**Kick-off: hose-fed cleaning quadcopter**

A rental firm wants a quadcopter that washes facades, windows and solar panels, so that crews need no lifts or ropes. A different crew takes each unit every week, and it comes back wet and knocked about. This is a premium product, 200 a year.

**Washing**
- Water comes up a hose from a ground pump: 15 L/min at 100 bar, with peaks of 200 bar. Allow 50 N of recoil.
- The spray lance is 1,500 mm from inlet to tip. The hose and the firm's spray tips use 1/4 inch quick couplings.
- The spray is aimed level or 15° up or down, set by hand on the ground.
- With the tip at the wall, the rotors stay at least 300 mm away from it.

**Flying**
- Take-off mass is under 25 kg, the legal class limit, including 2.9 kg of hanging hose.
- One battery gives 45 minutes.
- With the hose pulling down at 90 N and the jet on, half as much thrust again is in reserve.
- The pilot needs a view of the work, from straight down to above level, and help in keeping distance from the wall.

**Handling**
- With the lance off, it packs into 850 x 850 mm, 800 mm high.
- One person packs it, and changes battery and lance, without tools or loose pieces.
- It stands on level ground with the lance fitted, and survives landing at twice its own weight on one side.
- It works in its own spray at up to 40 °C.

**Maker**
We are a small machine shop. There is money for small moulds only, and we have no carbon-fibre laminate.

# The design

**What the hose and the jet ask of the rotors**

I budget 22 kg for the aircraft with its battery, so 24.9 kg leaves the ground. The worst flight case is 216 N of weight plus 90 N of hose pull, with 50 N of recoil across it: 310 N. Half as much again, over four rotors, is 116 N each. I design for 130 N.

The jet pushes about 0.16 m below the centre of mass. That is 50 N x 0.16 m = 8 N·m, or 4 N more on each front rotor. Weight and hose pull act about 25 mm ahead of the rotors' centre, which adds 4 N. A front rotor then carries 86 N.

Hover power falls as the propeller grows. A 762 mm propeller would need 20% more than the 914 mm one I choose. A larger one needs longer arms, and the folded arms already end 135 mm above the ground.

The motors are direct-drive outrunners, since a gearbox would add wear. For a front rotor at 69 N (hose carried, jet on) I estimate 700 W at 2,150 rpm, which is 3.1 N·m against 3.8 rated. A 90 N hose pull takes about 3.9 N·m and full thrust about 6. Both use the 7.6 N·m peak rating, so they are for short spells. Each rotor runs in two 6001 bearings with 0.05 mm of preload set by spacers.

The blades are moulded in PA6-GF30, small enough for our moulds. A blade of about 110 g, centred 0.2 m out, pulls 0.11 x 346² x 0.2 = 2.6 kN at 3,300 rpm. Each eye therefore has a bronze bush and a 2.5 mm 7075 tang moulded in. The blades pivot, so they fold for transport and straighten as they spin.

**Arms that fold without loose pieces**

Removable arms would leave four loose arms, and four connectors to mate in the wet. Folding sideways is too tight: the hinges on one side are 468 mm apart, so even with one outer arm of 437 mm along each side, its end would stand 31 mm from the next hinge, where the joint itself is 60 mm across. So the arms fold down by 91°, with the blades laid back along them.

The hinge pin sits 13 mm under the tube's axis, so thrust shuts the joint's upper faces. Full thrust gives 130 N x 0.373 m = 48 N·m. Even on a 25 mm lever that is 1.9 kN, or 34 MPa in the 6 mm pin in double shear. A toggle latch would loosen as it wears. I use a captive M50 x 2 sleeve that draws a cone against the fork and takes up play; about five turns free it, then it slides back. Fork and tongue are turned and milled from 7075.

Without carbon, the tubes are aluminium or phenolic laminate. Aluminium arm tubes of the same size would add about 0.6 kg, and I have 0.1 kg. So tubes and plates are phenolic, sawn or routed. At the root clamp's edge the 40 x 37 mm tube sees 130 N x 557 mm / 1,683 mm³ = 43 MPa, against roughly 100. The edge of a bare 4 mm drain hole, 23 mm farther out, could see three times the 41 MPa there, which is too much. The hole has to stay outside the canopy, so a phenolic sleeve, 44 mm across and 14 mm long, is bonded round the tube there: 130 N x 534 mm x 22 mm / 92,000 mm⁴ = 17 MPa, and three times that is 50. Each arm is to be proof-loaded with its full rated thrust at its motor. Stiffness is the price: at 8 GPa the motor rises about 18 mm at full thrust.

The motor mounts share one extruded section, then are milled; 800 a year suit a simple die.

**A lance that pushes back**

A swivelling nozzle would put a wet joint at the far end, and at 15° its recoil would act sideways: 13 N x 1.25 m = 16 N·m on the mount. I tilt the whole lance instead, so recoil runs through the pivot. A screw's point enters one of three holes, 26 mm from the pivot.

The pivot sits 119 mm ahead of the aircraft's centre. With the lance tilted and the aircraft upright, the tip is then 373 mm beyond the rotor discs. With the same lance on a pivot at the centre it would be 254 mm, which fails.

The tube stays dry. One DN 6 hose rated for 350 bar runs from the rear inlet to a stainless adapter at the nozzle, and bends behind the clamp when the lance tilts. With a thumb screw slack, the lance turns 30° off a pin and pulls out forward with its hose. The ground hose's sling clips into an eye under the battery box, close to the centre of mass.

**Battery, wires and water**

The 14-cell pack holds 51.8 V x 41 Ah = 2.1 kWh and weighs 9 kg. It hangs low between the legs and slides in from the rear, onto ramped runners. The hinged door has two captive slide latches, and either one holds it. A keyed 200 A plug isolates everything; full thrust draws about 160 A. The arms have no fuses, because one that blew would drop the aircraft.

Arm wires pass the fold 20 mm above the pin, so folding draws out 20 x 1.59 = 32 mm. A two-turn coil in the inner tube gives it. A slit rubber disc holds the wires at the root.

Each speed controller sits sealed in a finned case under its rotor. Most other electronics sit under an ASA canopy, vacuum-formed because a mould that size isn't affordable. Foam and grommets seal it, and the deck and arms have drain holes. The radio has a heat sink and a fan.

A bought gimbal camera hangs on rubber dampers ahead of the battery box. A forward radar and a two-antenna satellite receiver help the pilot keep distance.

**Building and mending it**

Arms are built complete, laid into open half clamps on the lower plate, then closed by the upper halves, the upper plate and long M4 bolts. Power board, avionics tray and canopy follow, then legs, battery box and skids, and last propellers, battery, camera and lance. For service the canopy lifts off, the avionics tray comes off with four screws, and the power board lifts out through the hatch that the tray covers. Hose and coupler are tightened on the adapter outside the lance tube.

**Where it stands against the brief**

- Take-off mass: open. The budget gives 24.9 kg. Of the 0.1 kg that is left, the drain sleeves take 20 g. The lance's new pivot, the arm catches, the radar and the camera's move must share the other 80 g, and an aluminium lance alone would need 90. What they add beyond that must be saved elsewhere, and the first unit weighed.
- 45 minutes: missed with the hose. Hovering at 2.6 kW without it gives 49 minutes to empty. With 2.9 kg of hose, power rises by (24.9/22)^1.5 = 1.2, which leaves 41. At a steady 90 N pull I allow 95 A: 26 minutes from the battery, but the front motors would be just past their rating. A denser pack of the same size and 9 kg must give 2.6 kW x 1.2 x 0.75 h = 2.34 kWh, plus what the jet takes and a reserve for landing. Failing that, would 41 minutes, less those two, do for the buyer?
- Thrust reserve: met overall, 520/310 = 1.68, and 1.6 with the lance tilted up. A front rotor has 130/86 = 1.5 with the lance level, but 130/89 = 1.46 with it up, which is a miss: rotors and arms must be rated for at least 89 N x 1.5 = 134 N. Control in gusts is to be tested, as is the arm at that thrust. Moving the lance's pivot forward and down loads the front rotors a little more, so their share has to be worked out anew.
- Flow and pressure: flow just missed. At 100 bar the 1.5 mm tip passes 1.77 mm² x 141 m/s = 0.25 L/s, or 15 L/min, less its losses, so a slightly larger tip must be chosen and tested. Hose and coupler are rated for 350 bar and the nozzle seal for 400. The assembled line is to be pressure-tested. Quick couplings: met, 1/4 inch at both ends of the lance.
- Recoil: to be tested. A fixed 50 N end load would buckle this lance (π²EI/4L² = 26 N). The jet's push turns with the tip, so the true limit is dynamic. An aluminium tube, about 90 g heavier, is the fallback.
- Lance length and aim: length met, 1,500 mm. The three settings hold on the ground, but in flight the aircraft leans about 12° into the recoil and turns the jet down with it, so the aim is missed: 15° up becomes 3°. All three settings must be raised by about 12°. At 27° up the lance would strike the battery box and the camera, so its pivot must move forward and down; whether it then clears the propellers, and the hose behind it isn't bent too tightly, has to be worked out. The tip also sags about 90 mm at 8 GPa.
- Rotors to wall: met with the lance up, where they leave about 360 mm with that lean and sag. Not shown with it level: they leave about 320 mm, and 2° more lean in a gust takes the spare 20 mm. Raising that setting restores a margin. Missed at 15° down, where they leave about 200 mm. Raised to 3° down, that setting leaves about 300 mm with nothing to spare, so the pivot's move forward must add a margin.
- Standing on level ground: met with the lance level or up. The level tip clears by about 361 - 90 - 13 = 258 mm, and the centre of mass is about 25 mm forward, where the skids reach 245 mm. Missed at 15° down. The tip would clear by only about 25 mm before it sags. So set, the aircraft needs a raised pad, with the lance over its edge. Raised to 3° down, the tip stands over 200 mm higher, even with the pivot lowered.
- Packing: met, about 730 mm square and 713 mm high.
- One person, no tools: met, since lock sleeves, latches, battery plug and lance screws all work by hand. Nothing loose: missed, because the folded arms have no catch and need a strap. Each must get a captive catch, whose place and kind have to be worked out. A strap fixed to the strut won't do: to reach the arm, 200 mm away, and go once round its tube takes about 305 mm, and with enough more to lap soundly, a free end could reach the propeller, which passes about 350 mm away in flight.
- Hard landing: to be drop-tested. Each strut takes 216 N x 150 mm / 464 mm³ = 70 MPa, and the skid beside its joint 69, against roughly 100.
- View: met ahead and above level with the lance level or down, as the camera tilts from 90° down to 25° up. Missed straight down, where the lance runs right under the lenses. With the lance up, or its level setting raised, it also crosses the view ahead, so the camera must move to one side of it, and the pilot's sight of the work must be checked. Distance keeping is missed: the radar ignores anything nearer than 1.5 m, and with the tip at the wall it is only 1.2 m away. A radar that reads well inside that distance must replace it, far enough to one side to see past the raised lance, and be tested in spray.
- Spray and 40 °C: to be tested. I expect the radio near 64 °C.
- Weekly hire, wet and knocked about: not shown. Phenolic weakens as it takes up water, so soaked arms and legs must be tested at the loads above, and folds and latches over repeated use.
- Cost: not costed.

Two limits remain. The bending arms must be tested with the flight controller's tuning. And 2.9 kg is only about 22 m of hanging hose of the lance's type, at 0.13 kg/m full, so higher work needs a lighter hose or one hung from the building.

The model that follows doesn't have the lance's new settings and pivot, the denser battery, the arm catches, the new radar, the camera's new place, the larger tip or the higher thrust rating yet. These seven hold up its release.

design.py (build123d, millimetres) builds the pieces and their assembly, and ends with product, the parts list, where each made piece names the folder of its shop programs. Its other words: bodies: what moves as one, the first standing still; joins: how the copies of a body hold; joints: a tree, each at 0 in the pose drawn; stops: copies that meet at the end of a range; cables: drawn only; order: each copy with the way it comes from, and how far; show: about six seconds of the product at work; yearly: how many are made in a year; spec: the ratings, loads, sizes and flows of such a product; drives: what moves each axis; tools: tool points with their payload; balances: it walks, flies, swims or balances. Part 1 of 5:

FILE: design.py
"""Hose-fed cleaning quadcopter with folding arms and a 1,500 mm spray lance.

The lance points along -x, the aircraft's left side is -y, and the skids stand on z = 0.
"""

import functools
import math
from collections import namedtuple

from build123d import *


def sin(degrees):
    return math.sin(math.radians(degrees))


def cos(degrees):
    return math.cos(math.radians(degrees))


def tan(degrees):
    return math.tan(math.radians(degrees))


def four(x, y):
    return [(i * x, j * y) for i in SIDES for j in SIDES]


# ---------------------------------------------------------------- holes and stock
SIDES = (-1, 1)
UP, DOWN = (0, 0, 1), (0, 0, -1)
PITCH = {3: 0.5, 4: 0.7, 5: 0.8, 6: 1, 8: 1.25, 10: 1}  # M10 is fine
CLEAR = {3: 3.4, 4: 4.5, 5: 5.5, 8: 8.2}
LEAD_IN = 0.5
CARBON = "phenolic laminate"
FILLED_NYLON = "PA6-GF30"
ALUMINIUM, HARD_ALUMINIUM, SHEET_ALUMINIUM = "aluminium 6061-T6", "aluminium 7075-T6", "aluminium 5052-H32"
STAINLESS, HARD_STAINLESS, STEEL = "stainless steel 304", "stainless steel 420", "mild steel S235"

Bush = namedtuple("Bush", "bore hole rim t")  # a cable grommet
Bore = namedtuple("Bore", "at along d depth thread")  # thread: the tapped length, 0 in a plain hole


def plain(at, along, d, depth):
    return Bore(at, along, d, depth, 0)


def tapped(at, along, m, length, blind=False):
    return Bore(at, along, m, length + 3 * PITCH[m] * blind, length)


def back(hole):
    return tuple(-v for v in hole.along)


# ---------------------------------------------------------------- centre frame
DECK_Z, LOWER_T, DECK_GAP, UPPER_T = 547, 3, 54, 2.5
FLOOR_Z = DECK_Z + LOWER_T
UPPER_Z = FLOOR_Z + DECK_GAP
TOP_Z = UPPER_Z + UPPER_T
UPPER_QUARTER = [(135, 75), (86, 124)]
HATCH_PLAY, HEAD_HOLE = 2, 7  # the power board lifts out through the upper plate, and an M3 head passes it
TRAY, TRAY_T, TRAY_EARS, TRAY_SCREW_Y, TRAY_R = (262, 56), 2, (14, 74), 31, 3
TRAY_Z = TOP_Z + TRAY_T
DECK_DRAINS = four(145, 52) + [(0, s * 90) for s in SIDES]  # the bay drains and breathes through them
POST_D, POST_THREAD = 8, 9
POST_END, POST_SIDE = (130, 35), (25, 112)
POSTS = four(*POST_END) + four(*POST_SIDE)
ARM_ANGLES = (135, 225, 315, 45)  # front right, front left, rear left, rear right
DIHEDRAL = 2
ROOT_STATIONS, ROOT_T, ROOT_W, ROOT_BOLT_Y, ROOT_SPLIT = (82, 141), 12, 58, 24.5, 0.8
ROOT_RELIEF = (34, 23, 3)  # width of the hollow in the back, its floor under the tube's axis, corner radius
ROOT_BUSH, ROOT_PILOT = (6, 8, 9, 1), (6.2, 5.5)  # a flanged M4 bush in the lower plate: diameter, length and its flange; the counterbore by which it locates a clamp
ARM_Z = FLOOR_Z + DECK_GAP / 2 - sum(ROOT_STATIONS) / 2 * sin(DIHEDRAL)
PRESS_NUT = (4.2, 6.3, 1.5)

# ---------------------------------------------------------------- canopy
CANOPY_QUARTER = [(163, 60), (70, 153), (50, 153), (22, 143)]
CANOPY_DIAGONAL = sum(CANOPY_QUARTER[0]) * cos(45)
CANOPY_CORNER, CANOPY_WALL, CANOPY_EDGE, CANOPY_H, CANOPY_SKIRT = 22, 2, 4.5, 150, 10
CANOPY_RIM = DECK_Z + 0.5  # clear of the camera shelf
CANOPY_DRAFT = DIHEDRAL  # the diagonal walls stand square to the arms
# x, height of the ridge, then (y, z) of the crown's edge, the shelf's inner and outer edge, the shoulder's foot, and the eaves
CANOPY_ROOF = [
    (-175, 649, (70, 645), (74, 642), (77, 640), (83, 636), (175, 586)),
    (-130, 656, (76, 651), (81, 647), (84, 645), (90, 639), (175, 591)),
    (-85, 665, (78, 656), (87, 649), (91, 647), (101, 640), (175, 597)),
    (-35, 675, (66, 665), (79, 657), (94, 654), (109, 642), (175, 602)),
    (15, 680, (47, 673), (62, 665), (100, 658), (115, 643), (175, 602)),
    (85, 673, (41, 670), (55, 662), (101, 653), (112, 643), (175, 600)),
    (175, 655, (42, 653), (56, 646), (101, 638), (107, 632), (175, 593)),
]
CREASE_BLEND = 3
STUBS = [(-139, 657), (134, 666)]  # x and height of the two antenna pads
PAD_D, PAD_H, PAD_DRAFT, STUB_HOLE = 27, 10, 25, 6.5
STUB = (26, 13, 24, 46)  # base diameter and height, body diameter, whole height
SMA, SMA_L = (6.35, 0.706), 11  # long SMA bulkhead, 1/4-36, which leaves 6 mm of thread for the lead's nut
SEAL_T, SEAL_GAP = 1, 0.85  # a rubber washer under each antenna, free and squeezed
WHIP_D, WHIP_Z, WHIP_Y, WHIP_END, WHIP_STEP = 10, 556, 173, 426, 471
ARM_PORT, ARM_PORT_R = (48, 44), 11
SILL_PLAY, SILL_TOP = 0.3, -18  # the ports are open to the rim, so that the canopy lifts off; a sill under each grommet shuts them
GROMMET, GROMMET_R, GROMMET_T, GROMMET_BORE = (57, 50), 14, 5, 39
APRON, APRON_T = 57, 2  # the grommet's inner flange, which reaches down to the gasket
GROMMET_U = (CANOPY_DIAGONAL - (ARM_Z - DECK_Z) * tan(CANOPY_DRAFT)) * cos(DIHEDRAL)
GASKET_W, GASKET_GAP = 4.1, 3
CLEAT, CLEAT_AT, INSERT = (9, 14, 14), (59, 143), (4, 6)

# ---------------------------------------------------------------- arm: u along the tube, from the aircraft's centre
TUBE_D, TUBE_BORE, TUBE_SEAT = 40, 37, 40.15
INNER_TUBE, OUTER_TUBE = (74, 312), (364, 737)
FOLD_U, FOLD_ANGLE, MOTOR_U = 331, 91, 704
FITTING_D, BAND_D, LUG_D, LUG_W, LUG_R, SLIT, PINCH_Z, SPOT_D = 45, 47, 59.5, 12, 3.2, 2.5, -26, 6
FORK_END, FORK_BAND, FORK_PINCH, FORK_KEYS = -63, -41, (-57.5, -47), (-36, -27)
TONGUE_END, TONGUE_BAND, TONGUE_KEY, TONGUE_SLIT, COLLET_D = 98, 86, 92, 66, 42.5
SIGHT_X, SIGHT_Y, SIGHT = 60, 11, (26, 8)
NOSE_D, HINGE_Z, KNUCKLE_R, KNUCKLE_TOP, KNUCKLE_ROOM, CHEEK_ROOM = 47.5, -13, 10.8, -6, 11.05, 11.4
TONGUE_W, TONGUE_PLAY, HORSESHOE_Z, FOLD_WEB = 14, 0.2, 0.5, 15
WINDOW_D, WINDOW_Z, WINDOW_EDGE = 22.5, 7, 1.2  # the arm's XT90 plug passes through it
FOLD_PIN, FOLD_PIN_HOLE, FOLD_BUSH, PIN_SPOT_Y = (6, 30), 5.98, (8, 12), 16
CONE_X, CONE_ANGLE, FLANGE_BORE, SLEEVE_BORE = 20, 30, 45.4, 47.9  # the sleeve is a union nut: its bore slides on both noses, and its flange seats on a cone of the tongue
LOCK_D, LOCK_PITCH, LOCK_THREAD, LOCK_RELIEF, LOCK_TRAVEL = 50, 2, (-14, -4.5), (50.5, 4.15), 30  # M50 x 2 on the fork
LOCK_RING, LOCK_GROOVE = (42, 2), (42, 24.5, 2.65)  # O-ring, which brakes the last three turns; its groove's diameter, start and width
SLEEVE_D, SLEEVE_START, SLEEVE_END, SLEEVE_EDGE, COLLAR_D, COLLAR_END = 55, LOCK_THREAD[0], 30, 2, 60, -5
FLUTES, FLUTE_D, FLUTE_DEPTH, FLUTE_END = 16, 12, 1, -1
WIRE_PORT_U, WIRE_PORT, PORT_BORE, PORT_SADDLE, PORT_DEPTH, PORT_SQUEEZE = 592, (44, 19), (39, 14), 26, 6, 0.6
ARM_WIRES = [(4.5, -4.5, 5), (4.5, 4.5, 5), (3, 0, 11)]  # diameter and place in the tube of plus, minus and the signal lead
CABLE_CLAMP_U, CABLE_CLAMP_D, CABLE_CLAMP_T, CABLE_GRIP, CABLE_SLIT = 96, 38, 5, 0.4, 0.4
DRAIN_D, ROOT_DRAIN_U, FOLD_DRAIN_X = 4, 170, 38  # water runs inboard, and leaves each tube underneath: at the fold's web, and just outside the canopy
DRAIN_SLEEVE = (44, 163, 177)  # diameter, start and end of the sleeve that thickens the inner tube around its drain hole
BRAID_D, BRAID = 14, (281, 391)  # an aramid sleeve over the wires in the fold
SLACK, SLACK_R, SLACK_TURNS = (128, 268), 12, 2  # spare wire, pushed into the inner tube, curls up there and pays out what the fold takes

# motor mount: x from the motor's axis, z from the tube's axis
MOUNT_ENDS, MOUNT_TOP, SADDLE_W, PAD_T, PAD, PAD_R = (-45, 48), 26, 32, 4, (48, 66), 6
KEEL_ENDS, KEEL_Z, KEEL_R, KEEL_PINCH, KEEL_PINCH_Z = (-40, 26), -32, 4.2, (-31, -7, 17), -27.5
MOUNT_WINDOWS, MOUNT_WINDOW = (-23.5, 0, 23.5), (17, 11)
MOUNT_KEYS, LENS_SCREW_X = (-36, 12), 41
MOTOR_SCREWS = four(18, 27)
MOTOR_PILOT, PILOT_SEAT = (30, 1.5), (30.05, 2)  # the spigot under the motor, and its recess in the pad

# motor, on the same axes
MOTOR_D, MOTOR_FOOT_D, MOTOR_BAND, MOTOR_WALL, MOTOR_FLOOR = 108, 74, (30, 41), 2, 32.5
TOWER_D, TOWER_FOOT_D, TOWER_TOP, TOWER_BORE = 33.95, 40, 64, 24
BEARING, BEARING_Z = (12, 28, 8), (32, 53)  # 6001
JOURNAL_D, HOUSING_D, PRELOAD = 12.005, 27.985, 0.05  # k5 and N7; the inner spacer is shorter than the outer one by the preload
SPACER_BORE, SPACER_RECESS = 17.2, 1  # the outer spacer keeps the inner one on the axis until the shaft is in
CLIP_T, CLIP_GROOVE = 1.2, (29.4, 1.3)  # DIN 472 for a bore of 28
AIR_HOLES, AIR_D, AIR_R, PHASE_NOTCH, PHASE_Z, PHASE_Y = 8, 10, 44.5, 19, 35, (-7.3, 0, 7.3)
PHASE_PIN, PHASE_SLEEVE, PHASE_BUSH = (4, 10), (5, 2), Bush(4.6, 6.2, 7, 1)  # diameter and depth in the socket of each pin and of its insulating sleeve; the grommet seals on the sleeve
PHASE_BLOCK, PHASE_PLAY, PHASE_LEAD_D = (26, 8), 0.4, 4  # the plug is wider than the notch for its leads, so the motor's rim keeps it home
STATOR_D, STATOR_BORE, STACK, WINDING, STATOR_SLOTS = 96, 34, (42.5, 58.5), (62, 88, 4), 36
BELL_D, FLUX_BORE, FLUX_Z, MAGNET_BORE, BOND = 104, 101, (41.5, 61), 96.8, 0.06
CAP_BORE, CAP_RIM, CAP_SEAT_D, CAP_TOP, CAP_UNDER = 97, 66.5, 44, 74, ((48.5, 65), (30, 68))
VENTS, VENT_Z, VENT_H, VENT_CUTTER, VENT_PATH, VENT_ARC = 12, 62, 2.5, 16, 55.5, 8
CAP_JOURNAL, SHAFT_HOLE, PILOT_D, PILOT_H, THRUST_WASHER, SPACER_D = (14, 68.3), 13.97, 17.95, 3, (15, 2), 16.5
SHAFT_END = BEARING_Z[0] + 0.4  # short of the lower ring's face, so that the thrust screw clamps rings and spacers

# propeller
PROP_D, PIVOT_R, HUB_W, JAW_TOP, PLATE_T, HUB_BLOCK = 914, 39, 32, 84, 10, 51
HUB_SCREWS, HUB_SEAT_Z, HUB_COUNTERBORE, HUB_PILOT, HUB_EYE = four(15, 8), 80, 7.5, 18, 12
EYE_D, EYE_T, EYE_DRAFT, EYE_LAND, EYE_ROOM = HUB_W, 10, 3, 2, 0.5  # the eye is solid, and as wide as the hub: it bears 2.6 kN at 3,300 rpm
GATE_D = 4  # the stub of the gate
EYE_BUSH = (14.04, 12.05)  # outside and bore of the bronze bush that is moulded into the eye
TANG_T, TANG_EYE, TANG_BORE, TANG_W, TANG_END, TANG_R = 2.5, 26, 14, 18, 35, 5  # a plate on the bush, moulded in with it: it shares the pull, and halves the root's wall
TANG_KEY, TANG_KEYS = 3.5, [(x, s * 3.5) for x in (16, 23, 30) for s in SIDES]  # holes through which the nylon keys on to it
PIVOT_SLEEVE, WASHER_D, WASHER_BORE, WASHER_T = (12, 8.1), 28, 12.2, 0.5
EYE_PLAY, FRICTION_RING, FRICTION_GROOVE = 0.3, (16, 2.5), (22, 15.2, 1.7)  # an O-ring in the hub plate presses on the upper washer
PIVOT_SLEEVE_L = EYE_T + 2 * WASHER_T + EYE_PLAY
HUB_TOP = JAW_TOP + PIVOT_SLEEVE_L
BLADE_Z = JAW_TOP + WASHER_T + EYE_T / 2
# distance from the pivot, leading and trailing edge, pitch angle, thickness, thickness of the edges, camber, rise
BLADE = [
    (6, 12, -12, 0, 9, 6, 0, 0),
    (18, 12, -12, 0, 9, 6, 0, 0),
    (32, 14, -16, 2, 6.4, 3.4, 0, 0),
    (50, 19, -27, 15, 5, 1.5, 0.8, 1),
    (75, 24, -39, 23, 4.8, 1, 1.6, 2),
    (105, 26, -42, 22.5, 4.8, 1, 2, 2),
    (145, 25, -39, 19, 4.7, 1, 2, 1.5),
    (200, 22, -34, 15, 4.6, 1, 1.7, 0.5),
    (265, 18, -28, 12, 4.5, 1, 1.4, -1),
    (330, 15, -22, 10, 4.1, 1, 1.1, -2.5),
    (385, 11, -17, 9, 3, 1, 0.8, -4),
    (PROP_D / 2 - PIVOT_R, 4, -13, 8.5, 1.8, 1, 0.5, -5),
]
AEROFOIL = [(0, 0), (0.05, 0.7), (0.16, 0.95), (0.35, 1), (0.58, 0.95), (0.8, 0.55), (1, 0)]  # share of chord, share of thickness; a full section, which keeps flutter above 4,000 rpm
PROP_ANGLES = (77, 141, 77, 141)  # from +x
ROTOR_TURNS = (1, -1, 1, -1)  # 1: anticlockwise from above
BLADE_SWING = 94

# speed controller, on the same axes as the mount
ESC_ENDS, ESC_W, ESC_TOP, ESC_WALL, ESC_ROOF, ESC_R = (-167, -64), 44, 41, 3, 38.5, 2
ESC_BASE_Z, ESC_BASE_T = TUBE_D / 2, 2
ESC_Z = ESC_BASE_Z + ESC_BASE_T
FINS, FIN_T, FIN_GAP, FIN_TOP, FIN_ENDS = 8, 1.7, 3, 47, (-140, -68)
ESC_SCREWS = [(x, s * 17) for x in (ESC_ENDS[0] + 5, ESC_ENDS[1] - 5) for s in SIDES]
ESC_BOSS, ESC_POCKET_R = 9.5, 3.2
ESC_REBATE, ESC_GASKET = (2, 1.3), (3.6, 2)  # width and depth of the rebate inside the rim; width and free thickness of the foam in it
ESC_MODULE, ESC_NOSE = ((-146, -76), 36, 9), (-68.5, 22)  # the nose holds the three phase sockets
STRAP_L, STRAP_T, STRAP_W, STRAP_EAR, STRAP_SCREW_Y = 11, 2.2, 57, (10, 19.8), 25
STRAP_X = ESC_ENDS[0] + STRAP_L / 2
HOOD_L, HOOD_W, HOOD_H, HOOD_SLOPES, HOOD_WALL, HOOD_DRAFT, HOOD_EDGE = 48, 43, 12, (9, 6), 1.6, 3, 2.2
HOOD_BOSS, HOOD_SCREWS = (6, 2.3), [(16, s * 8) for s in SIDES]
MESH, MESH_PITCH, MESH_ROWS = (2.4, 3.5), 4.6, [(3.6, 7), (5.5, 8), (7.4, 7), (40.8, 8), (42.7, 7)]  # diagonals of a mesh's opening at the skin; place and count of each row
MESH_PIN = (2.5, 6.5)  # how far the taper of each opening runs over and under the skin

# navigation lamp: z along the tube, from the mount's end
LENS_OUTSIDE = [(19.7, -13), (19.9, 0), (21, 0), (20.7, 11), (17, 16), (7, 16), (5.5, 14.5), (0, 14.5)]
LENS_INSIDE = [(0, 12.5), (6.3, 12.5), (7.8, 14), (15.5, 14), (17, 11), (17.2, -3), (17.8, -3), (18, -13)]
LENS_CROWN, LENS_BLEND = LENS_INSIDE[1:5], 1.5  # the corners inside the crown, and their radius
FACETS, FACET_R, FACET = 12, 22, (1.8, 2.6, 3)  # count, circle, radius at the foot and the top, foot's height
LAMP_D, LAMP_T, LAMP_Z = 35.4, 1.6, -3
LAMP_GASKET = (TUBE_D, 34, 3)  # a foam ring, squeezed to 2 mm between the lens and the tube's end

# ---------------------------------------------------------------- landing gear: z along the strut, y outward
SPLAY, TRACK, STRUT_X, SKID_L, FOAM_D, FOAM_L, FOAM_EDGE = 22, 608, 65, 490, 38, 145, 3
STRUT_D, STRUT_BORE, STRUT_SEAT, SKID_D, SKID_BORE, SKID_SEAT = 20, 16, 20.15, 18, 15, 18.15
SKID_Z = FOAM_D / 2
CLAMP_Z = 403
SOCKET_S, CLAMP_S = (DECK_Z - SKID_Z) / cos(SPLAY), (CLAMP_Z - SKID_Z) / cos(SPLAY)
SOCKET_Y = TRACK / 2 - SOCKET_S * sin(SPLAY)
BARREL_D, EAR_Y, EAR_R, EAR_SCREW_Y = 25, 20, 4.2, 16.2
SOCKET_L, SOCKET_FLOOR, SOCKET_PINCH, SOCKET_BOLT, SOCKET_SLIT = 42, -8, -35, -29, -16
FOOT_W, FOOT_IN, FOOT_Z, FOOT_R = 37, -14, -12, 6
FOOT_SCREWS = [(s * 15, y) for s in SIDES for y in (-5, 9)]
CLAMP_L, CLAMP_FACE_Y, CLAMP_SCREW_Y, CLAMP_PINCH = 26, 128, 133, (5, -9)
TEE_D, TEE_H, TEE_FLOOR, TEE_BOLTS, TEE_SLIT = 24.6, 37, 12, (19.5, 30.5), 14.5
HOLDER_S, HOLDER_L, HOLDER_Y, HOLDER_WALL = 502, 39, 22.5, 2.5
PLUG = (24, 16, 34)  # length of each half, thickness, width
PLUG_PINS, PLUG_PIN, PLUG_PLAY = (-8, 8), (10, 9), 0.6
PLUG_NOSE, PLUG_KEY = (12, 13, 31), 3.5  # the battery's nose in the aircraft's shroud, and the two cut corners that key it

# ---------------------------------------------------------------- battery box
BOX_ENDS, BOX_W, BOX_Z, BOX_FLOOR_T, BOX_H, PANEL_T = (-150, 125), 186, 381, 4, 120, 2
BOX_IN_Z = BOX_Z + BOX_FLOOR_T
BOX_X, BOX_L, BOX_MID_Z = sum(BOX_ENDS) / 2, BOX_ENDS[1] - BOX_ENDS[0], BOX_IN_Z + BOX_H / 2
CORNER_POST = 10
CORNER_X, CORNER_Y = BOX_L / 2 - PANEL_T - CORNER_POST / 2, BOX_W / 2 - PANEL_T - CORNER_POST / 2
END_SCREWS, SIDE_SCREWS = (-40, 4, 44), (-34, -22, 26, 38)  # heights from the box's middle
SLOT_L, SLOT_W, SLOT_ANGLE, SLOT_PITCH, SLOT_ROWS, SLOT_R, SLOT_LEAST = 30.5, 9, -33, 39.6, 15.2, 2.6, 14
FIELD_H, FIELD_UP, END_FIELD, SIDE_FIELD, LID_FIELD = 93, 3, 156, 236, (236, 150)
DOOR_FIELD, DOOR_PLAY = 136, 0.5
FLOOR_EAR, FLOOR_BLEND = 7, 30
FLOOR_WINDOW, FLOOR_WINDOWS = (36, 28), [(BOX_X + x, y) for x, y in four(105, 42)]
DOOR_NOTCH, LEAD_YS, LEAD_Z = (46, 33), (66, 55), 488  # the battery's leads leave over the door's cut corner
HINGE_T, HINGE_H, HINGE_D, HINGE_RIVET_Y, DOOR_SWING = 1.2, 22, 5, -75, 215
HINGE_AT = (BOX_ENDS[1] + HINGE_D / 2, -BOX_W / 2 - HINGE_D / 2)
HINGE_HEIGHTS = [(SIDE_SCREWS[0] + SIDE_SCREWS[1]) / 2, (SIDE_SCREWS[2] + SIDE_SCREWS[3]) / 2]
HINGE_PITCH = SIDE_SCREWS[1] - SIDE_SCREWS[0]
LATCH_HEIGHTS, LATCH_TRAVEL, LATCH_RIVETS = END_SCREWS[:2], 8.5, [(-10.5, s * 9) for s in SIDES]  # two slide latches, either of which holds the door alone
LATCH_GUIDE, LATCH_FLOOR, LATCH_SLIDE, LATCH_POST = (-20, -4.5, 12.4, 3), 0.7, (-19, 4.5, 10, 1.2), (-9.5, -6.5, 4)  # from the stud: start, end, width and height
LATCH_STUD, LATCH_HOLE = (4, 7, 2.5, 8), 8  # neck, head, the head's height and the thread's length; the door's hole
CUSHION, CUSHION_R, CUSHION_SQUEEZE, CUSHION_AT = (80, 16, 8), 3, 2.5, (63, -14)
RUNNER, RUNNER_T, RUNNER_L = 20, 5, 2 * CORNER_X - CORNER_POST - 1
RAMP_L, RAMP_LIP = 18, 1.5  # the pack's round edge takes the lip, and rides up at 11 degrees
BATTERY, BATTERY_R = (BOX_L - 2 * (PANEL_T + CUSHION[2] - CUSHION_SQUEEZE), 160, 113), 6
GRIP_POCKET, GRIP_BAR = (28, 96, 60), (8, 14)  # the pack's sunk handle: depth, width and height; the bar across it
SHEET_T, BEND_R, SHEET_CORNER = 1.5, 1.5, 2
LEDGE, LEDGE_Z, LEDGE_RIVETS = (50, 20, 13), 388, (19, 8.5)  # width, reach, height; rivets' y and height

# ---------------------------------------------------------------- camera, radar and avionics
SHELF_ENDS, SHELF_W, SHELF_T, SHELF_BOLT_X, SHELF_SPARE = (-272, -123), 88, 2.5, -148, (-263, 32)
SHELF_WINDOWS = [(-232, 0, 36, 30), (-183, 0, 28, 56), (-232, -32, 36, 12), (-232, 32, 36, 12)]
CAMERA_X, HANGERS, HANGER_D, DAMPER_PLATE_Z, DAMPER_PLATE = -232, four(26, 22), 6, 523, (64, 76)
DAMPERS, DAMPER_D, DAMPER_H, DAMPER_NECK, CAMERA_PORT = four(13, 31), 13, 10, 6, 24
GIMBAL_Z = DAMPER_PLATE_Z - DAMPER_H - PANEL_T
GIMBAL_BOX, PAN_D, PAN_Z = (45, 17), 25, 477
GIMBAL_CAP, CARD_SLOT, GIMBAL_SEAM, DAMPER_TAIL = (12, 31, 7), (9, 2, 3), 0.6, 8  # the cover over its sockets; the card slot's width, height and place over the foot
TILT_AT, TILT_D, YOKE_Y, HEAD = (-240, 0, 440), 20, (17, 30), (42, 33, 50)
LENSES = [(13, 9), (-9, 17)]  # height over the tilt axis, diameter
RADAR, RADAR_X, RADAR_Z, RADAR_SCREWS = (17, 100, 57), -139, 600, four(30, 16)
RADAR_BRACKET = (84, 18, 72)  # width, reach, height
AUTOPILOT, GEL, GEL_AT = (76, 48, 20), (14, 3), four(28, 15)
RECEIVER, RADIO, MODULE_X, MODULE_SCREWS = (60, 46, 16), (64, 50, 18), 98, four(24, 17)
BOARD, BOARD_CUT, BOARD_T, STANDOFF_L, BOARD_SCREWS = 124, 30, 2, 8, four(20, 55)
SINK, SINK_FLOOR, SINK_CHANNELS, SINK_GAP, SINK_PITCH = (40, 46, 12), 2, 6, 3, 4.6  # with the fan and the tray it keeps the radio 12 K over the bay's air
FAN, FAN_PITCH, FAN_BORE, FAN_HUB, FAN_BLADES = (40, 40, 10), 32, 38, 20, 7
INSULATOR_T = 0.5
BOARD_Z = DECK_Z + STANDOFF_L
BOARD_TOP = BOARD_Z + BOARD_T
OUTPUT_R, OUTPUT_V, OUTPUT_HOLE, XT90, XT90_KEY = 44, 5.45, 6, (20.8, 10, 10, 30), 3  # XT90: width, thickness, height of the socket's foot and of the pair
TERMINALS, TERMINAL, TERMINAL_PITCH, TERMINAL_HOLE, TERMINAL_PIN = [(50, 10), (50, -10)], (13, 10), 2.54, 1.45, 1.1  # M6 press-fit terminal: the corners of its 25 square pins bite into the holes' plating
LUG, LUG_BARREL = (11, 1.2, 6.5), (8.6, 10, 20)  # ring lug DIN 46234 6-16: width, thickness and hole; the barrel's diameter, start and end
LUG_WASHER = (14, 6.4, 1.5)  # conical spring washer DIN 6796 M6, pressed flat from 2 mm
LEAD_D, LEAD_X, LEAD_BEND, LEAD_BUSH = 8.5, 96, 26, Bush(8, 15, 18, 1.5)  # 6 AWG silicone wire
BOARD_PLUGS = {"autopilot": (-10, 47), "reserve": (10, 47), "radio": (-10, -47), "receiver": (10, -47), "camera": (-52, -8), "radar": (-52, 8)}
CAMERA_LEAD_AT, CAMERA_BUSH, RADAR_LEAD_Z, RADAR_PORT = (-108, -8), Bush(2.6, 16, 20, 1.5), 586, 12

# ---------------------------------------------------------------- lance: x from the pitch axis
PITCH_AT, LANCE_L, LANCE_TIP, LANCE_PITCH = (-119, 0, 361), 1500, -1249, 15
LANCE_D, LANCE_BORE, LANCE_SEAT, LANCE_BUTT, SPIGOT_D = 18, 16, 18.15, 14, 15.85
HEADROOM = BOX_Z - PITCH_AT[2]
CRADLE, CRADLE_R, CRADLE_EAR, CRADLE_PINCH = (62, 27.8, 22), 3.2, (16, -17.5), (-23, -13)  # the clamp that tilts: length, width, height; its ear's length and depth
JAW_CUT_X, JAW_ARC = -12.5, 50  # a cross cut frees the thumb screw's jaw, whose back is rounded to a thin wall over this angle, so that it bends easily
BAYONET_PIN, BAYONET_X, BAYONET_W, BAYONET_TURN = (3, 6), 8, 3.6, 30  # a dowel in the clamp's wall, and the slot for it in the tube's butt
CHEEK_T, CHEEK_PLAY, CHEEK_R, CHEEK_END, CHEEK_TOP, WEB_T = 6, 0.2, 10, 37, 10.5, 3
PITCH_W = CRADLE[1] + CHEEK_PLAY + 2 * CHEEK_T
WEB_END = ((HEADROOM - WEB_T) * cos(LANCE_PITCH) - CRADLE[2] / 2) / sin(LANCE_PITCH)  # the clamp's back meets one end of the web at each end of its swing
PITCH_SCREWS = [(x, s * (PITCH_W - CHEEK_T) / 2) for x in (-6, 15) for s in SIDES]
TRUNNION, TRUNNION_PRESS, TRUNNION_BORE = (6, 10), 5.98, 6.03
INDEX_R, INDEX_D, INDEX_POINT, INDEX_KNOB, INDEX_BOSS = 26, 4.5, (4.4, 3.5), (15, 5), (16, 5)
INDEX_M, INDEX_LIFT, INDEX_RELIEF, INDEX_FREE = 8, 1, (6.2, -3.2, 2), 4  # backed off by 4 mm it frees the clamp, and stays in its thread
INDEX_RING, INDEX_RECESS = (6, 1.5), (8.6, 3.2)  # the O-ring keeps the screw from shaking loose
HOSE, HOSE_WAY, HOSE_BELL = (12, 6.4), 15.5, 1.2  # DN 6 pressure hose, from the inlet through the lance's tube to the nozzle; the bores that pass its ends
FERRULE, HOSE_HEX, HOSE_STOP, HOSE_BORE, HOSE_THREAD = (14.5, 30), (12, 6), 8, 4.5, 11  # its crimped ends; the front one has M10 x 1
HOSE_RING, HOSE_NECK, HOSE_RECESS = (8, 1.5), (8.2, 2), (10.6, 2)
RECESS_LEAD, RECESS_ANGLE, RECESS_EDGE = 1, 20, 0.3  # the O-ring's lead-in to ISO 3601-2: length, angle and the radius of its edges
OUTLET_FLATS = 13  # the front end's hexagon seats outside that lead-in
QUICK_PLUG = (11.8, 18, 9.4, 9, 4)  # 1/4 inch quick plug: diameter, length, ball groove's diameter, distance and width
COUPLER_X, COUPLER, G_QUARTER = -1197, (20, 14, 22, 35), (13.16, 1.337, 12)  # G1/4
BONDED_SEAL, SEAL_LIP = (20.6, 16.7, 2), (13.7, 2.5)  # G1/4 bonded seal, between the coupler's end face and the adapter's shoulder: steel ring; bore and free thickness of its rubber lip
ADAPTER_L, ADAPTER_BORE, ADAPTER_SHOULDER, ADAPTER_FLATS, ADAPTER_SCREW_X = 36, 4, (20, 6), 18, 14.5  # x from the coupler's end; the screw enters from below
WATERWAY, TIP_COLLAR, ORIFICE = 6, (18, 11, 23, 4), 1.5
ANCHOR_XS, ANCHOR_T, ANCHOR_W, ANCHOR_R, ANCHOR_EYE, ANCHOR_SCREW_Y = (-25, 84), 10, 38, 9, (10, -17), 14  # the eye's diameter and height


# ================================================================ features
def half_section(points, about_x=False, rounded=(), radius=0):
    """The half section through (radius, length) points, for a revolve about Z or X; those in rounded take the radius."""
    with BuildSketch(Plane.XZ) as section:
        Polygon(*[(z, r) if about_x else (r, z) for r, z in points], align=None)
        if rounded:
            fillet(corners(section, lambda x, y: any(math.dist((y, x) if about_x else (x, y), p) < 1e-6 for p in rounded)), radius)
    return section.sketch


def outline(points, plane=Plane.XY, radius=0):
    with BuildSketch(plane) as shape:
        Polygon(*points, align=None)
        if radius:
            fillet(shape.vertices(), radius)
    return shape.sketch


def rod(at, along, d, length, mode=Mode.ADD):
    with Locations(Plane(at, z_dir=along)):
        Cylinder(d / 2, length, align=(Align.CENTER, Align.CENTER, Align.MIN), mode=mode)


def block(xs, ys, zs, mode=Mode.ADD):
    with Locations((min(xs), min(ys), min(zs))):
        Box(*(abs(b - a) for a, b in (xs, ys, zs)), align=Align.MIN, mode=mode)


def about(width):
    return (-width / 2, width / 2)


def drill(holes):
    """Plain and tapped holes; a thread is drawn at its major diameter."""
    for hole in holes:
        rod(hole.at, hole.along, hole.d, hole.thread or hole.depth, Mode.SUBTRACT)
        if 0 < hole.thread < hole.depth:
            rod(hole.at, hole.along, hole.d - PITCH[hole.d], hole.depth, Mode.SUBTRACT)


def lead_in(at, along, d, size=LEAD_IN):
    with Locations(Plane(at, z_dir=along)):
        Cone(d / 2 + size, d / 2, size, align=(Align.CENTER, Align.CENTER, Align.MIN), mode=Mode.SUBTRACT)


def pierce(points, d):
    with Locations(*points):
        Circle(d / 2, mode=Mode.SUBTRACT)


def corners(sketch, test):
    return sketch.vertices().filter_by(lambda v: test(v.X, v.Y))


def mirrored(quarter):
    """A whole outline from the points of its first quarter."""
    half = quarter + [(-x, y) for x, y in reversed(quarter)]
    return half + [(-x, -y) for x, y in half]


def turned_by(angle, x, y):
    return (x * cos(angle) - y * sin(angle), x * sin(angle) + y * cos(angle))


def ring_profile(outside, bore, start, end, edge=0.3):
    r, b = outside / 2, bore / 2
    return [(b + edge, start), (r - edge, start), (r, start + edge), (r, end - edge), (r - edge, end), (b + edge, end), (b, end - edge), (b, start + edge)]


def make_turned(profile, holes=(), about_x=False):
    with BuildPart() as piece:
        revolve(half_section(profile, about_x), Axis.X if about_x else Axis.Z)
        drill(holes)
    return piece.part


def make_tube(d, bore, ends, holes=()):
    with BuildPart() as tube:
        with BuildSketch(Plane.YZ.offset(ends[0])):
            Circle(d / 2)
            Circle(bore / 2, mode=Mode.SUBTRACT)
        extrude(amount=ends[1] - ends[0])
        drill(holes)
    return tube.part


def make_flat(shape, thickness):
    with BuildPart() as plate:
        extrude(shape, thickness, dir=UP)
    return plate.part


def make_angle(width, reach, height, holes):
    """A bent bracket: the upright stands on x = 0 to SHEET_T, the foot reaches toward -x."""
    with BuildPart() as bracket:
        with BuildSketch(Plane.XZ) as side:
            Polygon((-reach, 0), (SHEET_T, 0), (SHEET_T, height), (0, height), (0, SHEET_T), (-reach, SHEET_T), align=None)
            fillet(corners(side, lambda x, z: x > 1 and z < 1), BEND_R + SHEET_T)
            fillet(corners(side, lambda x, z: abs(x) < 1e-6 and abs(z - SHEET_T) < 1e-6), BEND_R)
        extrude(amount=width / 2, both=True)
        fillet(bracket.edges().filter_by(lambda e: abs(e.length - SHEET_T) < 1e-6), SHEET_CORNER)
        drill(holes)
    return bracket.part


# ================================================================ centre frame
ROOT_BOLTS = [turned_by(a, u * cos(DIHEDRAL), s * ROOT_BOLT_Y) for a in ARM_ANGLES for u in ROOT_STATIONS for s in SIDES]
SOCKET_SCREWS = [(i * STRUT_X + x, s * (SOCKET_Y + y)) for s in SIDES for i in SIDES for x, y in FOOT_SCREWS]
SHELF_BOLTS = [(SHELF_BOLT_X, s * POST_END[1]) for s in SIDES]
UNIT_SCREWS = [(s * MODULE_X + x, y) for s in SIDES for x, y in MODULE_SCREWS]
TRAY_SCREWS = four(MODULE_X, TRAY_SCREW_Y)
LEADS = [(LEAD_X, y) for _, y in TERMINALS]
BOARD_OUTLINE = mirrored([(BOARD / 2, BOARD / 2 - BOARD_CUT), (BOARD / 2 - BOARD_CUT, BOARD / 2)])


def canopy_plan(inset=0):
    with BuildSketch() as plan:
        Polygon(*mirrored(CANOPY_QUARTER), align=None)
        fillet(plan.vertices(), CANOPY_CORNER)
        if inset:
            offset(amount=-inset)
    return plan.sketch


def lower_plate_holes():
    small = POSTS + SOCKET_SCREWS + SHELF_BOLTS + four(*CLEAT_AT) + DECK_DRAINS
    return {CLEAR[3]: small, PRESS_NUT[0]: BOARD_SCREWS, ROOT_BUSH[0]: ROOT_BOLTS, LEAD_BUSH.hole: LEADS, CAMERA_BUSH.hole: [CAMERA_LEAD_AT]}


def make_lower_plate():
    with BuildPart() as plate:
        with BuildSketch():
            add(canopy_plan(CANOPY_WALL + GASKET_GAP))
            for d, points in lower_plate_holes().items():
                pierce(points, d)
        extrude(amount=LOWER_T)
    return plate.part


def upper_plate_holes():
    return {CLEAR[3]: POSTS, PRESS_NUT[0]: TRAY_SCREWS, CLEAR[4]: ROOT_BOLTS, HEAD_HOLE: UNIT_SCREWS}


def make_upper_plate():
    with BuildPart() as plate:
        with BuildSketch():
            add(outline(mirrored(UPPER_QUARTER), radius=10))
            for d, points in upper_plate_holes().items():
                pierce(points, d)
            side, cut = BOARD / 2 + HATCH_PLAY, BOARD_CUT + HATCH_PLAY * (1 - tan(22.5))
            add(outline(mirrored([(side, side - cut), (side - cut, side)]), radius=TRAY_R), mode=Mode.SUBTRACT)
        extrude(amount=UPPER_T)
    return plate.part


def tray_outline():
    with BuildSketch() as plan:
        Rectangle(*TRAY)
        with Locations(*[(s * MODULE_X, 0) for s in SIDES]):
            Rectangle(*TRAY_EARS)
        fillet(plan.vertices(), TRAY_R)
        pierce(UNIT_SCREWS + TRAY_SCREWS, CLEAR[3])
    return plan.sketch


def make_avionics_tray():
    """Carries flight controller, receiver and radio over the hatch, spreads their heat, and comes off with four screws."""
    return make_flat(tray_outline(), TRAY_T)


FAN_SCREWS = four(FAN_PITCH / 2, FAN_PITCH / 2)
SINK_HOLES = [tapped((x, y, SINK[2]), DOWN, 3, SINK[2]) for x, y in FAN_SCREWS]


def make_heat_sink():
    """Bonded on the radio; the fan blows down into its channels."""
    with BuildPart() as sink:
        Box(*SINK, align=(Align.CENTER, Align.CENTER, Align.MIN))
        with BuildSketch(Plane.XY.offset(SINK_FLOOR)):
            with GridLocations(SINK_PITCH, 0, SINK_CHANNELS, 1):
                Rectangle(SINK_GAP, SINK[1])
        extrude(amount=SINK[2], mode=Mode.SUBTRACT)
        drill(SINK_HOLES)
    return sink.part


def post_profile(d, length):
    return [(0, 0), (d / 2 - 0.3, 0), (d / 2, 0.3), (d / 2, length - 0.3), (d / 2 - 0.3, length), (0, length)]


POST_HOLES = [tapped((0, 0, 0), UP, 3, POST_THREAD, blind=True), tapped((0, 0, DECK_GAP), DOWN, 3, POST_THREAD, blind=True)]


def make_spacer_post():
    return make_turned(post_profile(POST_D, DECK_GAP), POST_HOLES)


def root_drop(station):
    """How far the lower plate lies under the tube's axis."""
    return ARM_Z + station * sin(DIHEDRAL) - FLOOR_Z


def root_holes(station):
    plumb = Vector(sin(DIHEDRAL), 0, cos(DIHEDRAL))
    return [plain(tuple(Vector(0, s * ROOT_BOLT_Y, 0) - plumb * root_drop(station)), tuple(plumb), CLEAR[4], root_drop(station)) for s in SIDES]


def root_pilots(station):
    return [plain(hole.at, hole.along, *ROOT_PILOT) for hole in root_holes(station)]


ROOT_KEY_HOLE = tapped((0, 0, -ROOT_RELIEF[1]), UP, 3, ROOT_RELIEF[1] - TUBE_BORE / 2)


def root_keys(station):
    """The low clamp takes the screw whose tip is the peg for the tube: it sets the arm's reach, and the motor upright."""
    return [ROOT_KEY_HOLE] if station == ROOT_STATIONS[0] else []


def make_root_clamp(station):
    """Half a clamp, under the tube; turned over, it is the upper half at the other station. Its back slopes by the dihedral."""
    width, floor, radius = ROOT_RELIEF
    with BuildPart() as clamp:
        with BuildSketch(Plane.YZ) as face:
            with Locations((0, -ROOT_SPLIT / 2)):
                Rectangle(ROOT_W, ROOT_W / 2, align=(Align.CENTER, Align.MAX))
            with Locations((0, (TUBE_SEAT - TUBE_D) / 2)):
                Circle(TUBE_SEAT / 2, mode=Mode.SUBTRACT)
            chamfer(corners(face, lambda y, z: abs(y) < ROOT_BOLT_Y and z > -ROOT_SPLIT), LEAD_IN)
            with Locations((0, -floor)):
                RectangleRounded(width, ROOT_W / 2, radius, align=(Align.CENTER, Align.MAX), mode=Mode.SUBTRACT)
        extrude(amount=ROOT_T / 2, both=True)
        hole = root_holes(station)[0]
        split(bisect_by=Plane(hole.at, z_dir=hole.along), keep=Keep.TOP)
        drill(root_holes(station) + root_pilots(station) + root_keys(station))
    return clamp.part


OUTPUT_PADS = [turned_by(a, OUTPUT_R, s * OUTPUT_V) for a in ARM_ANGLES for s in SIDES]
TERMINAL_PINS = [(i * TERMINAL_PITCH, j * TERMINAL_PITCH) for i in range(-2, 3) for j in range(-2, 3)]


def make_power_board():
    with BuildPart() as board:
        with BuildSketch():
            add(outline(BOARD_OUTLINE))
            pierce(BOARD_SCREWS, 3.2)
            pierce([(x + u, y + v) for x, y in TERMINALS for u, v in TERMINAL_PINS], TERMINAL_HOLE)
            pierce(OUTPUT_PADS, OUTPUT_HOLE)
        extrude(amount=BOARD_T)
    return board.part


def insulator_outline():
    with BuildSketch() as foil:
        add(outline(BOARD_OUTLINE, radius=TRAY_R))
        pierce(BOARD_SCREWS, CLEAR[5])
    return foil.sketch


def make_board_insulator():
    return make_flat(insulator_outline(), INSULATOR_T)


# ================================================================ canopy
def roof_section(row, sink):
    """One smooth curve from eaves to eaves: a crowned middle, then facets with blended creases."""
    x, ridge, *creases = row
    (y, z), points = creases[0], [Vector(c) for c in creases]
    half = [Vector(y / 3, ridge), Vector(0.8 * y, (ridge + z) / 2), points[0]]
    for a, b in zip(points, points[1:]):
        step = (b - a) * min(1 / 3, CREASE_BLEND / (b - a).length)
        half += [a + step, b - step, b]
    ways = [(b - a).normalized() for a, b in zip([Vector(0, ridge), *half], half)]
    half = [p + Vector(m.Y, -m.X) * sink for p, m in zip(half, [(a + b).normalized() for a, b in zip(ways, ways[1:] + ways[-1:])])]
    poles = [Vector(x, -p.X, p.Y) for p in reversed(half)] + [Vector(x, p.X, p.Y) for p in half]
    roof = Edge.make_bspline(poles, [0] * 3 + list(range(len(poles) - 2)) + [len(poles) - 3] * 3, 3)
    rim = [poles[-1], Vector(x, poles[-1].Y, DECK_Z - 20), Vector(x, poles[0].Y, DECK_Z - 20), poles[0]]
    return Wire([roof, *(Edge.make_line(a, b) for a, b in zip(rim, rim[1:]))])


@functools.cache
def canopy_body(sink=0):
    """The solid that lies sink inside the canopy's skin, and reaches down past its rim."""
    with BuildPart() as body:
        loft([Plane.XY.offset(DECK_Z + h) * canopy_plan(sink + h * tan(CANOPY_DRAFT)) for h in (-CANOPY_SKIRT, CANOPY_H)], ruled=True)
        add(Solid.make_loft([roof_section(row, sink) for row in CANOPY_ROOF]), mode=Mode.INTERSECT)
        fillet(body.faces().sort_by(Axis.Z)[-1].edges(), CANOPY_EDGE - sink)
        for x, z in STUBS:
            flare, r, lean = PAD_H * tan(PAD_DRAFT), PAD_D / 2, sink * tan(45 - PAD_DRAFT / 2)
            with Locations((x, 0, z - sink)):
                Cone(r - lean + flare, r - lean, PAD_H, align=(Align.CENTER, Align.CENTER, Align.MAX))
                Cone(r + lean, r + lean + flare, PAD_H, align=(Align.CENTER, Align.CENTER, Align.MIN), mode=Mode.SUBTRACT)
    return body.part


ARM_PORT_Z = ARM_Z + GROMMET_U * sin(DIHEDRAL)
WHIP_WALL = CANOPY_QUARTER[-1][1] - (WHIP_Z - DECK_Z) * tan(CANOPY_DRAFT)
CANOPY_HOLES = [plain((x, 0, z), DOWN, STUB_HOLE, 2 * CANOPY_WALL) for x, z in STUBS]
CANOPY_HOLES += [plain((0, s * WHIP_WALL, WHIP_Z), (0, -s * cos(CANOPY_DRAFT), -sin(CANOPY_DRAFT)), STUB_HOLE, 2 * CANOPY_WALL) for s in SIDES]


def make_canopy():
    with BuildPart() as canopy:
        add(canopy_body())
        split(bisect_by=Plane.XY.offset(CANOPY_RIM))
        add(canopy_body(CANOPY_WALL), mode=Mode.SUBTRACT)
        for angle in ARM_ANGLES:
            with BuildSketch(Plane.YZ.rotated((0, 0, angle)).offset(GROMMET_U)):
                with Locations((0, ARM_PORT_Z + ARM_PORT[1] / 2)):
                    RectangleRounded(ARM_PORT[0], 2 * ARM_PORT[1], ARM_PORT_R, align=(Align.CENTER, Align.MAX))
            extrude(amount=8, both=True, mode=Mode.SUBTRACT)
        for hole in CANOPY_HOLES:
            rod(tuple(Vector(hole.at) - Vector(hole.along)), hole.along, hole.d, hole.depth + 1, Mode.SUBTRACT)
    return canopy.part


def make_grommet():
    """z along the arm, from the canopy's outer face. It stays on the tube, and the canopy's wall slides down its groove."""
    with BuildPart() as grommet:
        with BuildSketch():
            RectangleRounded(*GROMMET, GROMMET_R)
        extrude(amount=GROMMET_T)
        fillet(grommet.edges().group_by(Axis.Z)[-1], GROMMET_T / 2)
        with BuildSketch():
            RectangleRounded(*ARM_PORT, ARM_PORT_R)
        extrude(amount=-CANOPY_WALL)
        with BuildSketch(Plane.XY.offset(-CANOPY_WALL)):
            RectangleRounded(APRON, APRON, APRON_T)
        extrude(amount=-APRON_T)
        Cylinder(GROMMET_BORE / 2, 4 * GROMMET_T, mode=Mode.SUBTRACT)
    return grommet.part


def sill_outline():
    """From the arm's axis, seen along it."""
    foot = (CANOPY_RIM - ARM_PORT_Z) / cos(DIHEDRAL)
    with BuildSketch() as sill:
        with Locations((0, (foot + SILL_TOP) / 2)):
            Rectangle(ARM_PORT[0] - 2 * SILL_PLAY, SILL_TOP - foot)
        RectangleRounded(*ARM_PORT, ARM_PORT_R, mode=Mode.SUBTRACT)
    return sill.sketch


def make_port_sill():
    return make_flat(sill_outline(), CANOPY_WALL)


def make_canopy_gasket():
    with BuildPart() as gasket:
        with BuildSketch():
            add(canopy_plan(CANOPY_WALL + GASKET_GAP - GASKET_W))
            add(canopy_plan(CANOPY_WALL + GASKET_GAP), mode=Mode.SUBTRACT)
        extrude(amount=LOWER_T)
    return gasket.part


def make_canopy_cleat():
    """Bonded inside the canopy's skirt; the screw's axis is z."""
    width, depth, height = CLEAT
    wall = CANOPY_QUARTER[1][1] - CANOPY_WALL - LOWER_T * tan(CANOPY_DRAFT) - CLEAT_AT[1]
    with BuildPart() as cleat:
        extrude(outline([(wall - depth, 0), (wall, 0), (wall - height * tan(CANOPY_DRAFT), height), (wall - depth, height)], Plane.YZ), width / 2, both=True)
        rod((0, 0, 0), UP, INSERT[0], height, Mode.SUBTRACT)
    return cleat.part

# ================================================================ arms
def key_holes(xs, ways, d, tap):
    """Holes for the small screws that keep a tube from twisting, through one wall each."""
    wall = (d - TUBE_BORE) / 2 + 1
    starts = [((x, w[1] * d / 2, w[2] * d / 2), tuple(-v for v in w)) for x in xs for w in ways]
    return [tapped(at, along, 3, wall) if tap else plain(at, along, 3.1, wall) for at, along in starts]


def pinch_holes(points, spot=0):
    """Clearance through the near half of a slit lug, thread through the far half."""
    holes = [plain((x, -LUG_W / 2 - spot, z), (0, 1, 0), SPOT_D, spot) for x, z in points if spot]
    holes += [plain((x, -LUG_W / 2, z), (0, 1, 0), CLEAR[3], LUG_W / 2) for x, z in points]
    return holes + [tapped((x, SLIT / 2, z), (0, 1, 0), 3, LUG_W / 2 - SLIT / 2 + spot) for x, z in points]


def drain(x, d):
    return plain((x, 0, -d / 2), UP, DRAIN_D, (d - TUBE_BORE) / 2 + 1)


ACROSS, UPRIGHT = [(0, s, 0) for s in SIDES], [(0, 0, s) for s in SIDES]
INNER_TUBE_HOLES = key_holes(ROOT_STATIONS[:1], [DOWN], TUBE_D, False) + key_holes([FOLD_U + x for x in FORK_KEYS], UPRIGHT, TUBE_D, False) + [drain(ROOT_DRAIN_U, TUBE_D)]
OUTER_TUBE_HOLES = key_holes([FOLD_U + TONGUE_KEY] + [MOTOR_U + x for x in MOUNT_KEYS], ACROSS, TUBE_D, False) + [drain(FOLD_U + FOLD_DRAIN_X, TUBE_D)]
FORK_KEY_HOLES, TONGUE_KEY_HOLES = key_holes(FORK_KEYS, UPRIGHT, FITTING_D, True), key_holes([TONGUE_KEY], ACROSS, COLLET_D, False)
TONGUE_DRAIN = drain(FOLD_DRAIN_X, FITTING_D)
COLLAR_KEY_HOLES = key_holes([TONGUE_KEY], ACROSS, BAND_D, True)
FORK_PINCH_HOLES, COLLAR_PINCH_HOLES = pinch_holes([(x, PINCH_Z) for x in FORK_PINCH], 3), pinch_holes([(TONGUE_KEY, PINCH_Z)], 3)
FORK_PIN_HOLES = [plain((0, -NOSE_D / 2, HINGE_Z), (0, 1, 0), FOLD_BUSH[0], NOSE_D / 2 - PIN_SPOT_Y), plain((0, -PIN_SPOT_Y, HINGE_Z), (0, 1, 0), FOLD_PIN_HOLE, PIN_SPOT_Y + NOSE_D / 2)]
TONGUE_BUSH_HOLE = plain((0, -TONGUE_W / 2, HINGE_Z), (0, 1, 0), FOLD_BUSH[0], TONGUE_W)


def make_inner_tube():
    return make_tube(TUBE_D, TUBE_BORE, INNER_TUBE, INNER_TUBE_HOLES)


def make_drain_sleeve():
    """Bonded round the inner tube, whose wall alone is too thin for the stress at the drain hole's edge."""
    d, *ends = DRAIN_SLEEVE
    return make_tube(d, TUBE_SEAT, ends, [drain(ROOT_DRAIN_U, d)])


def make_outer_tube():
    with BuildPart() as tube:
        add(make_tube(TUBE_D, TUBE_BORE, OUTER_TUBE, OUTER_TUBE_HOLES))
        with BuildSketch():
            with Locations((WIRE_PORT_U, 0)):
                SlotOverall(*WIRE_PORT)
        extrude(amount=TUBE_D, mode=Mode.SUBTRACT)
    return tube.part


def make_port_grommet():
    """Lines the wire port, from z = 0 down. Its saddle lies on the tube, and the controller's base presses on its top."""
    with BuildPart() as grommet:
        block(about(WIRE_PORT[0] - WIRE_PORT[1]), about(PORT_SADDLE), (-PORT_DEPTH, 0))
        rod((-TUBE_D, 0, -TUBE_D / 2 - PORT_SQUEEZE), (1, 0, 0), TUBE_D, 2 * TUBE_D, Mode.SUBTRACT)
        for size, mode in ((WIRE_PORT, Mode.ADD), (PORT_BORE, Mode.SUBTRACT)):
            with BuildSketch():
                SlotOverall(*size)
            extrude(amount=-PORT_DEPTH, mode=mode)
    return grommet.part


def cable_clamp_outline():
    with BuildSketch() as disc:
        Circle(CABLE_CLAMP_D / 2)
        for d, v, w in ARM_WIRES:
            pierce([(v, w)], d - CABLE_GRIP)
            with Locations((v, w)):
                Rectangle(CABLE_CLAMP_D, CABLE_SLIT, rotation=math.degrees(math.atan2(w, v)), align=(Align.MIN, Align.CENTER), mode=Mode.SUBTRACT)
    return disc.sketch


def make_cable_clamp():
    """A slit rubber disc: it goes onto the wires from the side, and its slits shut on them once it is pressed into the arm's root."""
    return make_flat(cable_clamp_outline(), CABLE_CLAMP_T)


def band_section(x, lug):
    """A clamp band with its pinch lug, which reaches lug under the tube's axis."""
    with BuildSketch(Plane.YZ.offset(x)) as band:
        Circle(BAND_D / 2)
        Rectangle(LUG_W, lug, align=(Align.CENTER, Align.MAX))
        fillet(corners(band, lambda y, z: -BAND_D / 2 < z < 0 and abs(abs(y) - LUG_W / 2) < 1e-6), LUG_R)
    return band.sketch


def band_waste(x):
    """What is milled off a turned band to leave the pinch lug."""
    with BuildSketch(Plane.YZ.offset(x)) as whole:
        Circle(LUG_D / 2 + 1)
    return whole.sketch - band_section(x, LUG_D)


def knuckle_waste(way):
    """What is milled off a knuckle's end to round it about the hinge pin."""
    with BuildSketch(Plane.XZ) as waste:
        with Locations((0, KNUCKLE_TOP)):
            Rectangle(2 * KNUCKLE_R, NOSE_D / 2, align=(Align.MIN if way > 0 else Align.MAX, Align.MAX))
        pierce([(0, HINGE_Z)], 2 * KNUCKLE_R)
    return waste.sketch


def slit(x0, x1):
    with BuildSketch() as cut:
        with Locations(((x0 + x1) / 2, 0)):
            SlotCenterToCenter(abs(x1 - x0), SLIT)
    extrude(cut.sketch, TUBE_D, dir=DOWN, mode=Mode.SUBTRACT)


FORK_OUTSIDE = [(LUG_D / 2, FORK_END), (LUG_D / 2, FORK_BAND), (FITTING_D / 2, FORK_BAND), (FITTING_D / 2, LOCK_THREAD[0]), (LOCK_D / 2, LOCK_THREAD[0]),
                (LOCK_D / 2, LOCK_THREAD[1] - (LOCK_D - NOSE_D) / 2), (NOSE_D / 2, LOCK_THREAD[1]), (NOSE_D / 2, KNUCKLE_R)]
FORK_INSIDE = [(TUBE_SEAT / 2 + LEAD_IN, FORK_END), (TUBE_SEAT / 2, FORK_END + LEAD_IN), (TUBE_SEAT / 2, INNER_TUBE[1] - FOLD_U), (TUBE_BORE / 2, INNER_TUBE[1] - FOLD_U), (TUBE_BORE / 2, -FOLD_WEB), (0, -FOLD_WEB)]


def make_fold_fork():
    with BuildPart() as fork:
        revolve(half_section(FORK_OUTSIDE + [(0, KNUCKLE_R)] + FORK_INSIDE[::-1], True), Axis.X)
        extrude(band_waste(FORK_END), FORK_BAND - FORK_END, dir=(1, 0, 0), mode=Mode.SUBTRACT)
        block((0, KNUCKLE_R), about(LUG_D), (KNUCKLE_TOP, LUG_D / 2), Mode.SUBTRACT)
        block((-KNUCKLE_ROOM, KNUCKLE_R), about(TONGUE_W + TONGUE_PLAY), (-LUG_D / 2, WINDOW_Z), Mode.SUBTRACT)
        rod((0, 0, WINDOW_Z), (-1, 0, 0), WINDOW_D, FOLD_WEB, Mode.SUBTRACT)
        lead_in((0, 0, WINDOW_Z), (-1, 0, 0), WINDOW_D, WINDOW_EDGE)
        extrude(knuckle_waste(1), LUG_D / 2, both=True, mode=Mode.SUBTRACT)
        slit(FORK_END, FORK_BAND)
        drill(FORK_PIN_HOLES + FORK_PINCH_HOLES + FORK_KEY_HOLES)
    return fork.part


def on_cone(d):
    """The point of the sleeve's seat at this diameter."""
    return (d / 2, CONE_X + (NOSE_D - d) / 2 / tan(CONE_ANGLE))


TONGUE_OUTSIDE = [(NOSE_D / 2, -KNUCKLE_R), on_cone(NOSE_D), on_cone(FITTING_D), (FITTING_D / 2, TONGUE_BAND), (COLLET_D / 2, TONGUE_BAND), (COLLET_D / 2, TONGUE_END - 0.3), (COLLET_D / 2 - 0.3, TONGUE_END)]
TONGUE_INSIDE = [(TUBE_SEAT / 2 + LEAD_IN, TONGUE_END), (TUBE_SEAT / 2, TONGUE_END - LEAD_IN), (TUBE_SEAT / 2, OUTER_TUBE[0] - FOLD_U), (TUBE_BORE / 2, OUTER_TUBE[0] - FOLD_U), (TUBE_BORE / 2, FOLD_WEB), (0, FOLD_WEB)]


def groove(d, start, width, outside):
    return [(d / 2, start), (outside / 2, start), (outside / 2, start + width), (d / 2, start + width)]


def make_fold_tongue():
    with BuildPart() as tongue:
        revolve(half_section(TONGUE_OUTSIDE + TONGUE_INSIDE + [(0, -KNUCKLE_R)], True), Axis.X)
        revolve(half_section(groove(*LOCK_GROOVE, LUG_D), True), Axis.X, mode=Mode.SUBTRACT)
        block((-KNUCKLE_R, 0), about(LUG_D), (KNUCKLE_TOP, LUG_D / 2), Mode.SUBTRACT)
        block((-KNUCKLE_R, CHEEK_ROOM), about(LUG_D), (KNUCKLE_TOP, HORSESHOE_Z), Mode.SUBTRACT)
        for s in SIDES:
            block((-KNUCKLE_R, CHEEK_ROOM), (s * TONGUE_W / 2, s * LUG_D / 2), (-LUG_D / 2, KNUCKLE_TOP), Mode.SUBTRACT)
        rod((0, 0, WINDOW_Z), (1, 0, 0), WINDOW_D, FOLD_WEB, Mode.SUBTRACT)
        lead_in((0, 0, WINDOW_Z), (1, 0, 0), WINDOW_D, WINDOW_EDGE)
        extrude(knuckle_waste(-1), LUG_D / 2, both=True, mode=Mode.SUBTRACT)
        with BuildSketch():
            with Locations(*[(SIGHT_X, s * SIGHT_Y) for s in SIDES]):
                SlotOverall(*SIGHT)
        extrude(amount=TUBE_D, both=True, mode=Mode.SUBTRACT)
        slit(TONGUE_SLIT, TONGUE_END)
        drill([TONGUE_BUSH_HOLE, TONGUE_DRAIN] + TONGUE_KEY_HOLES)
    return tongue.part


COLLAR_SEAT = plain((TONGUE_BAND, 0, 0), (1, 0, 0), COLLET_D + 0.05, TONGUE_END - TONGUE_BAND)
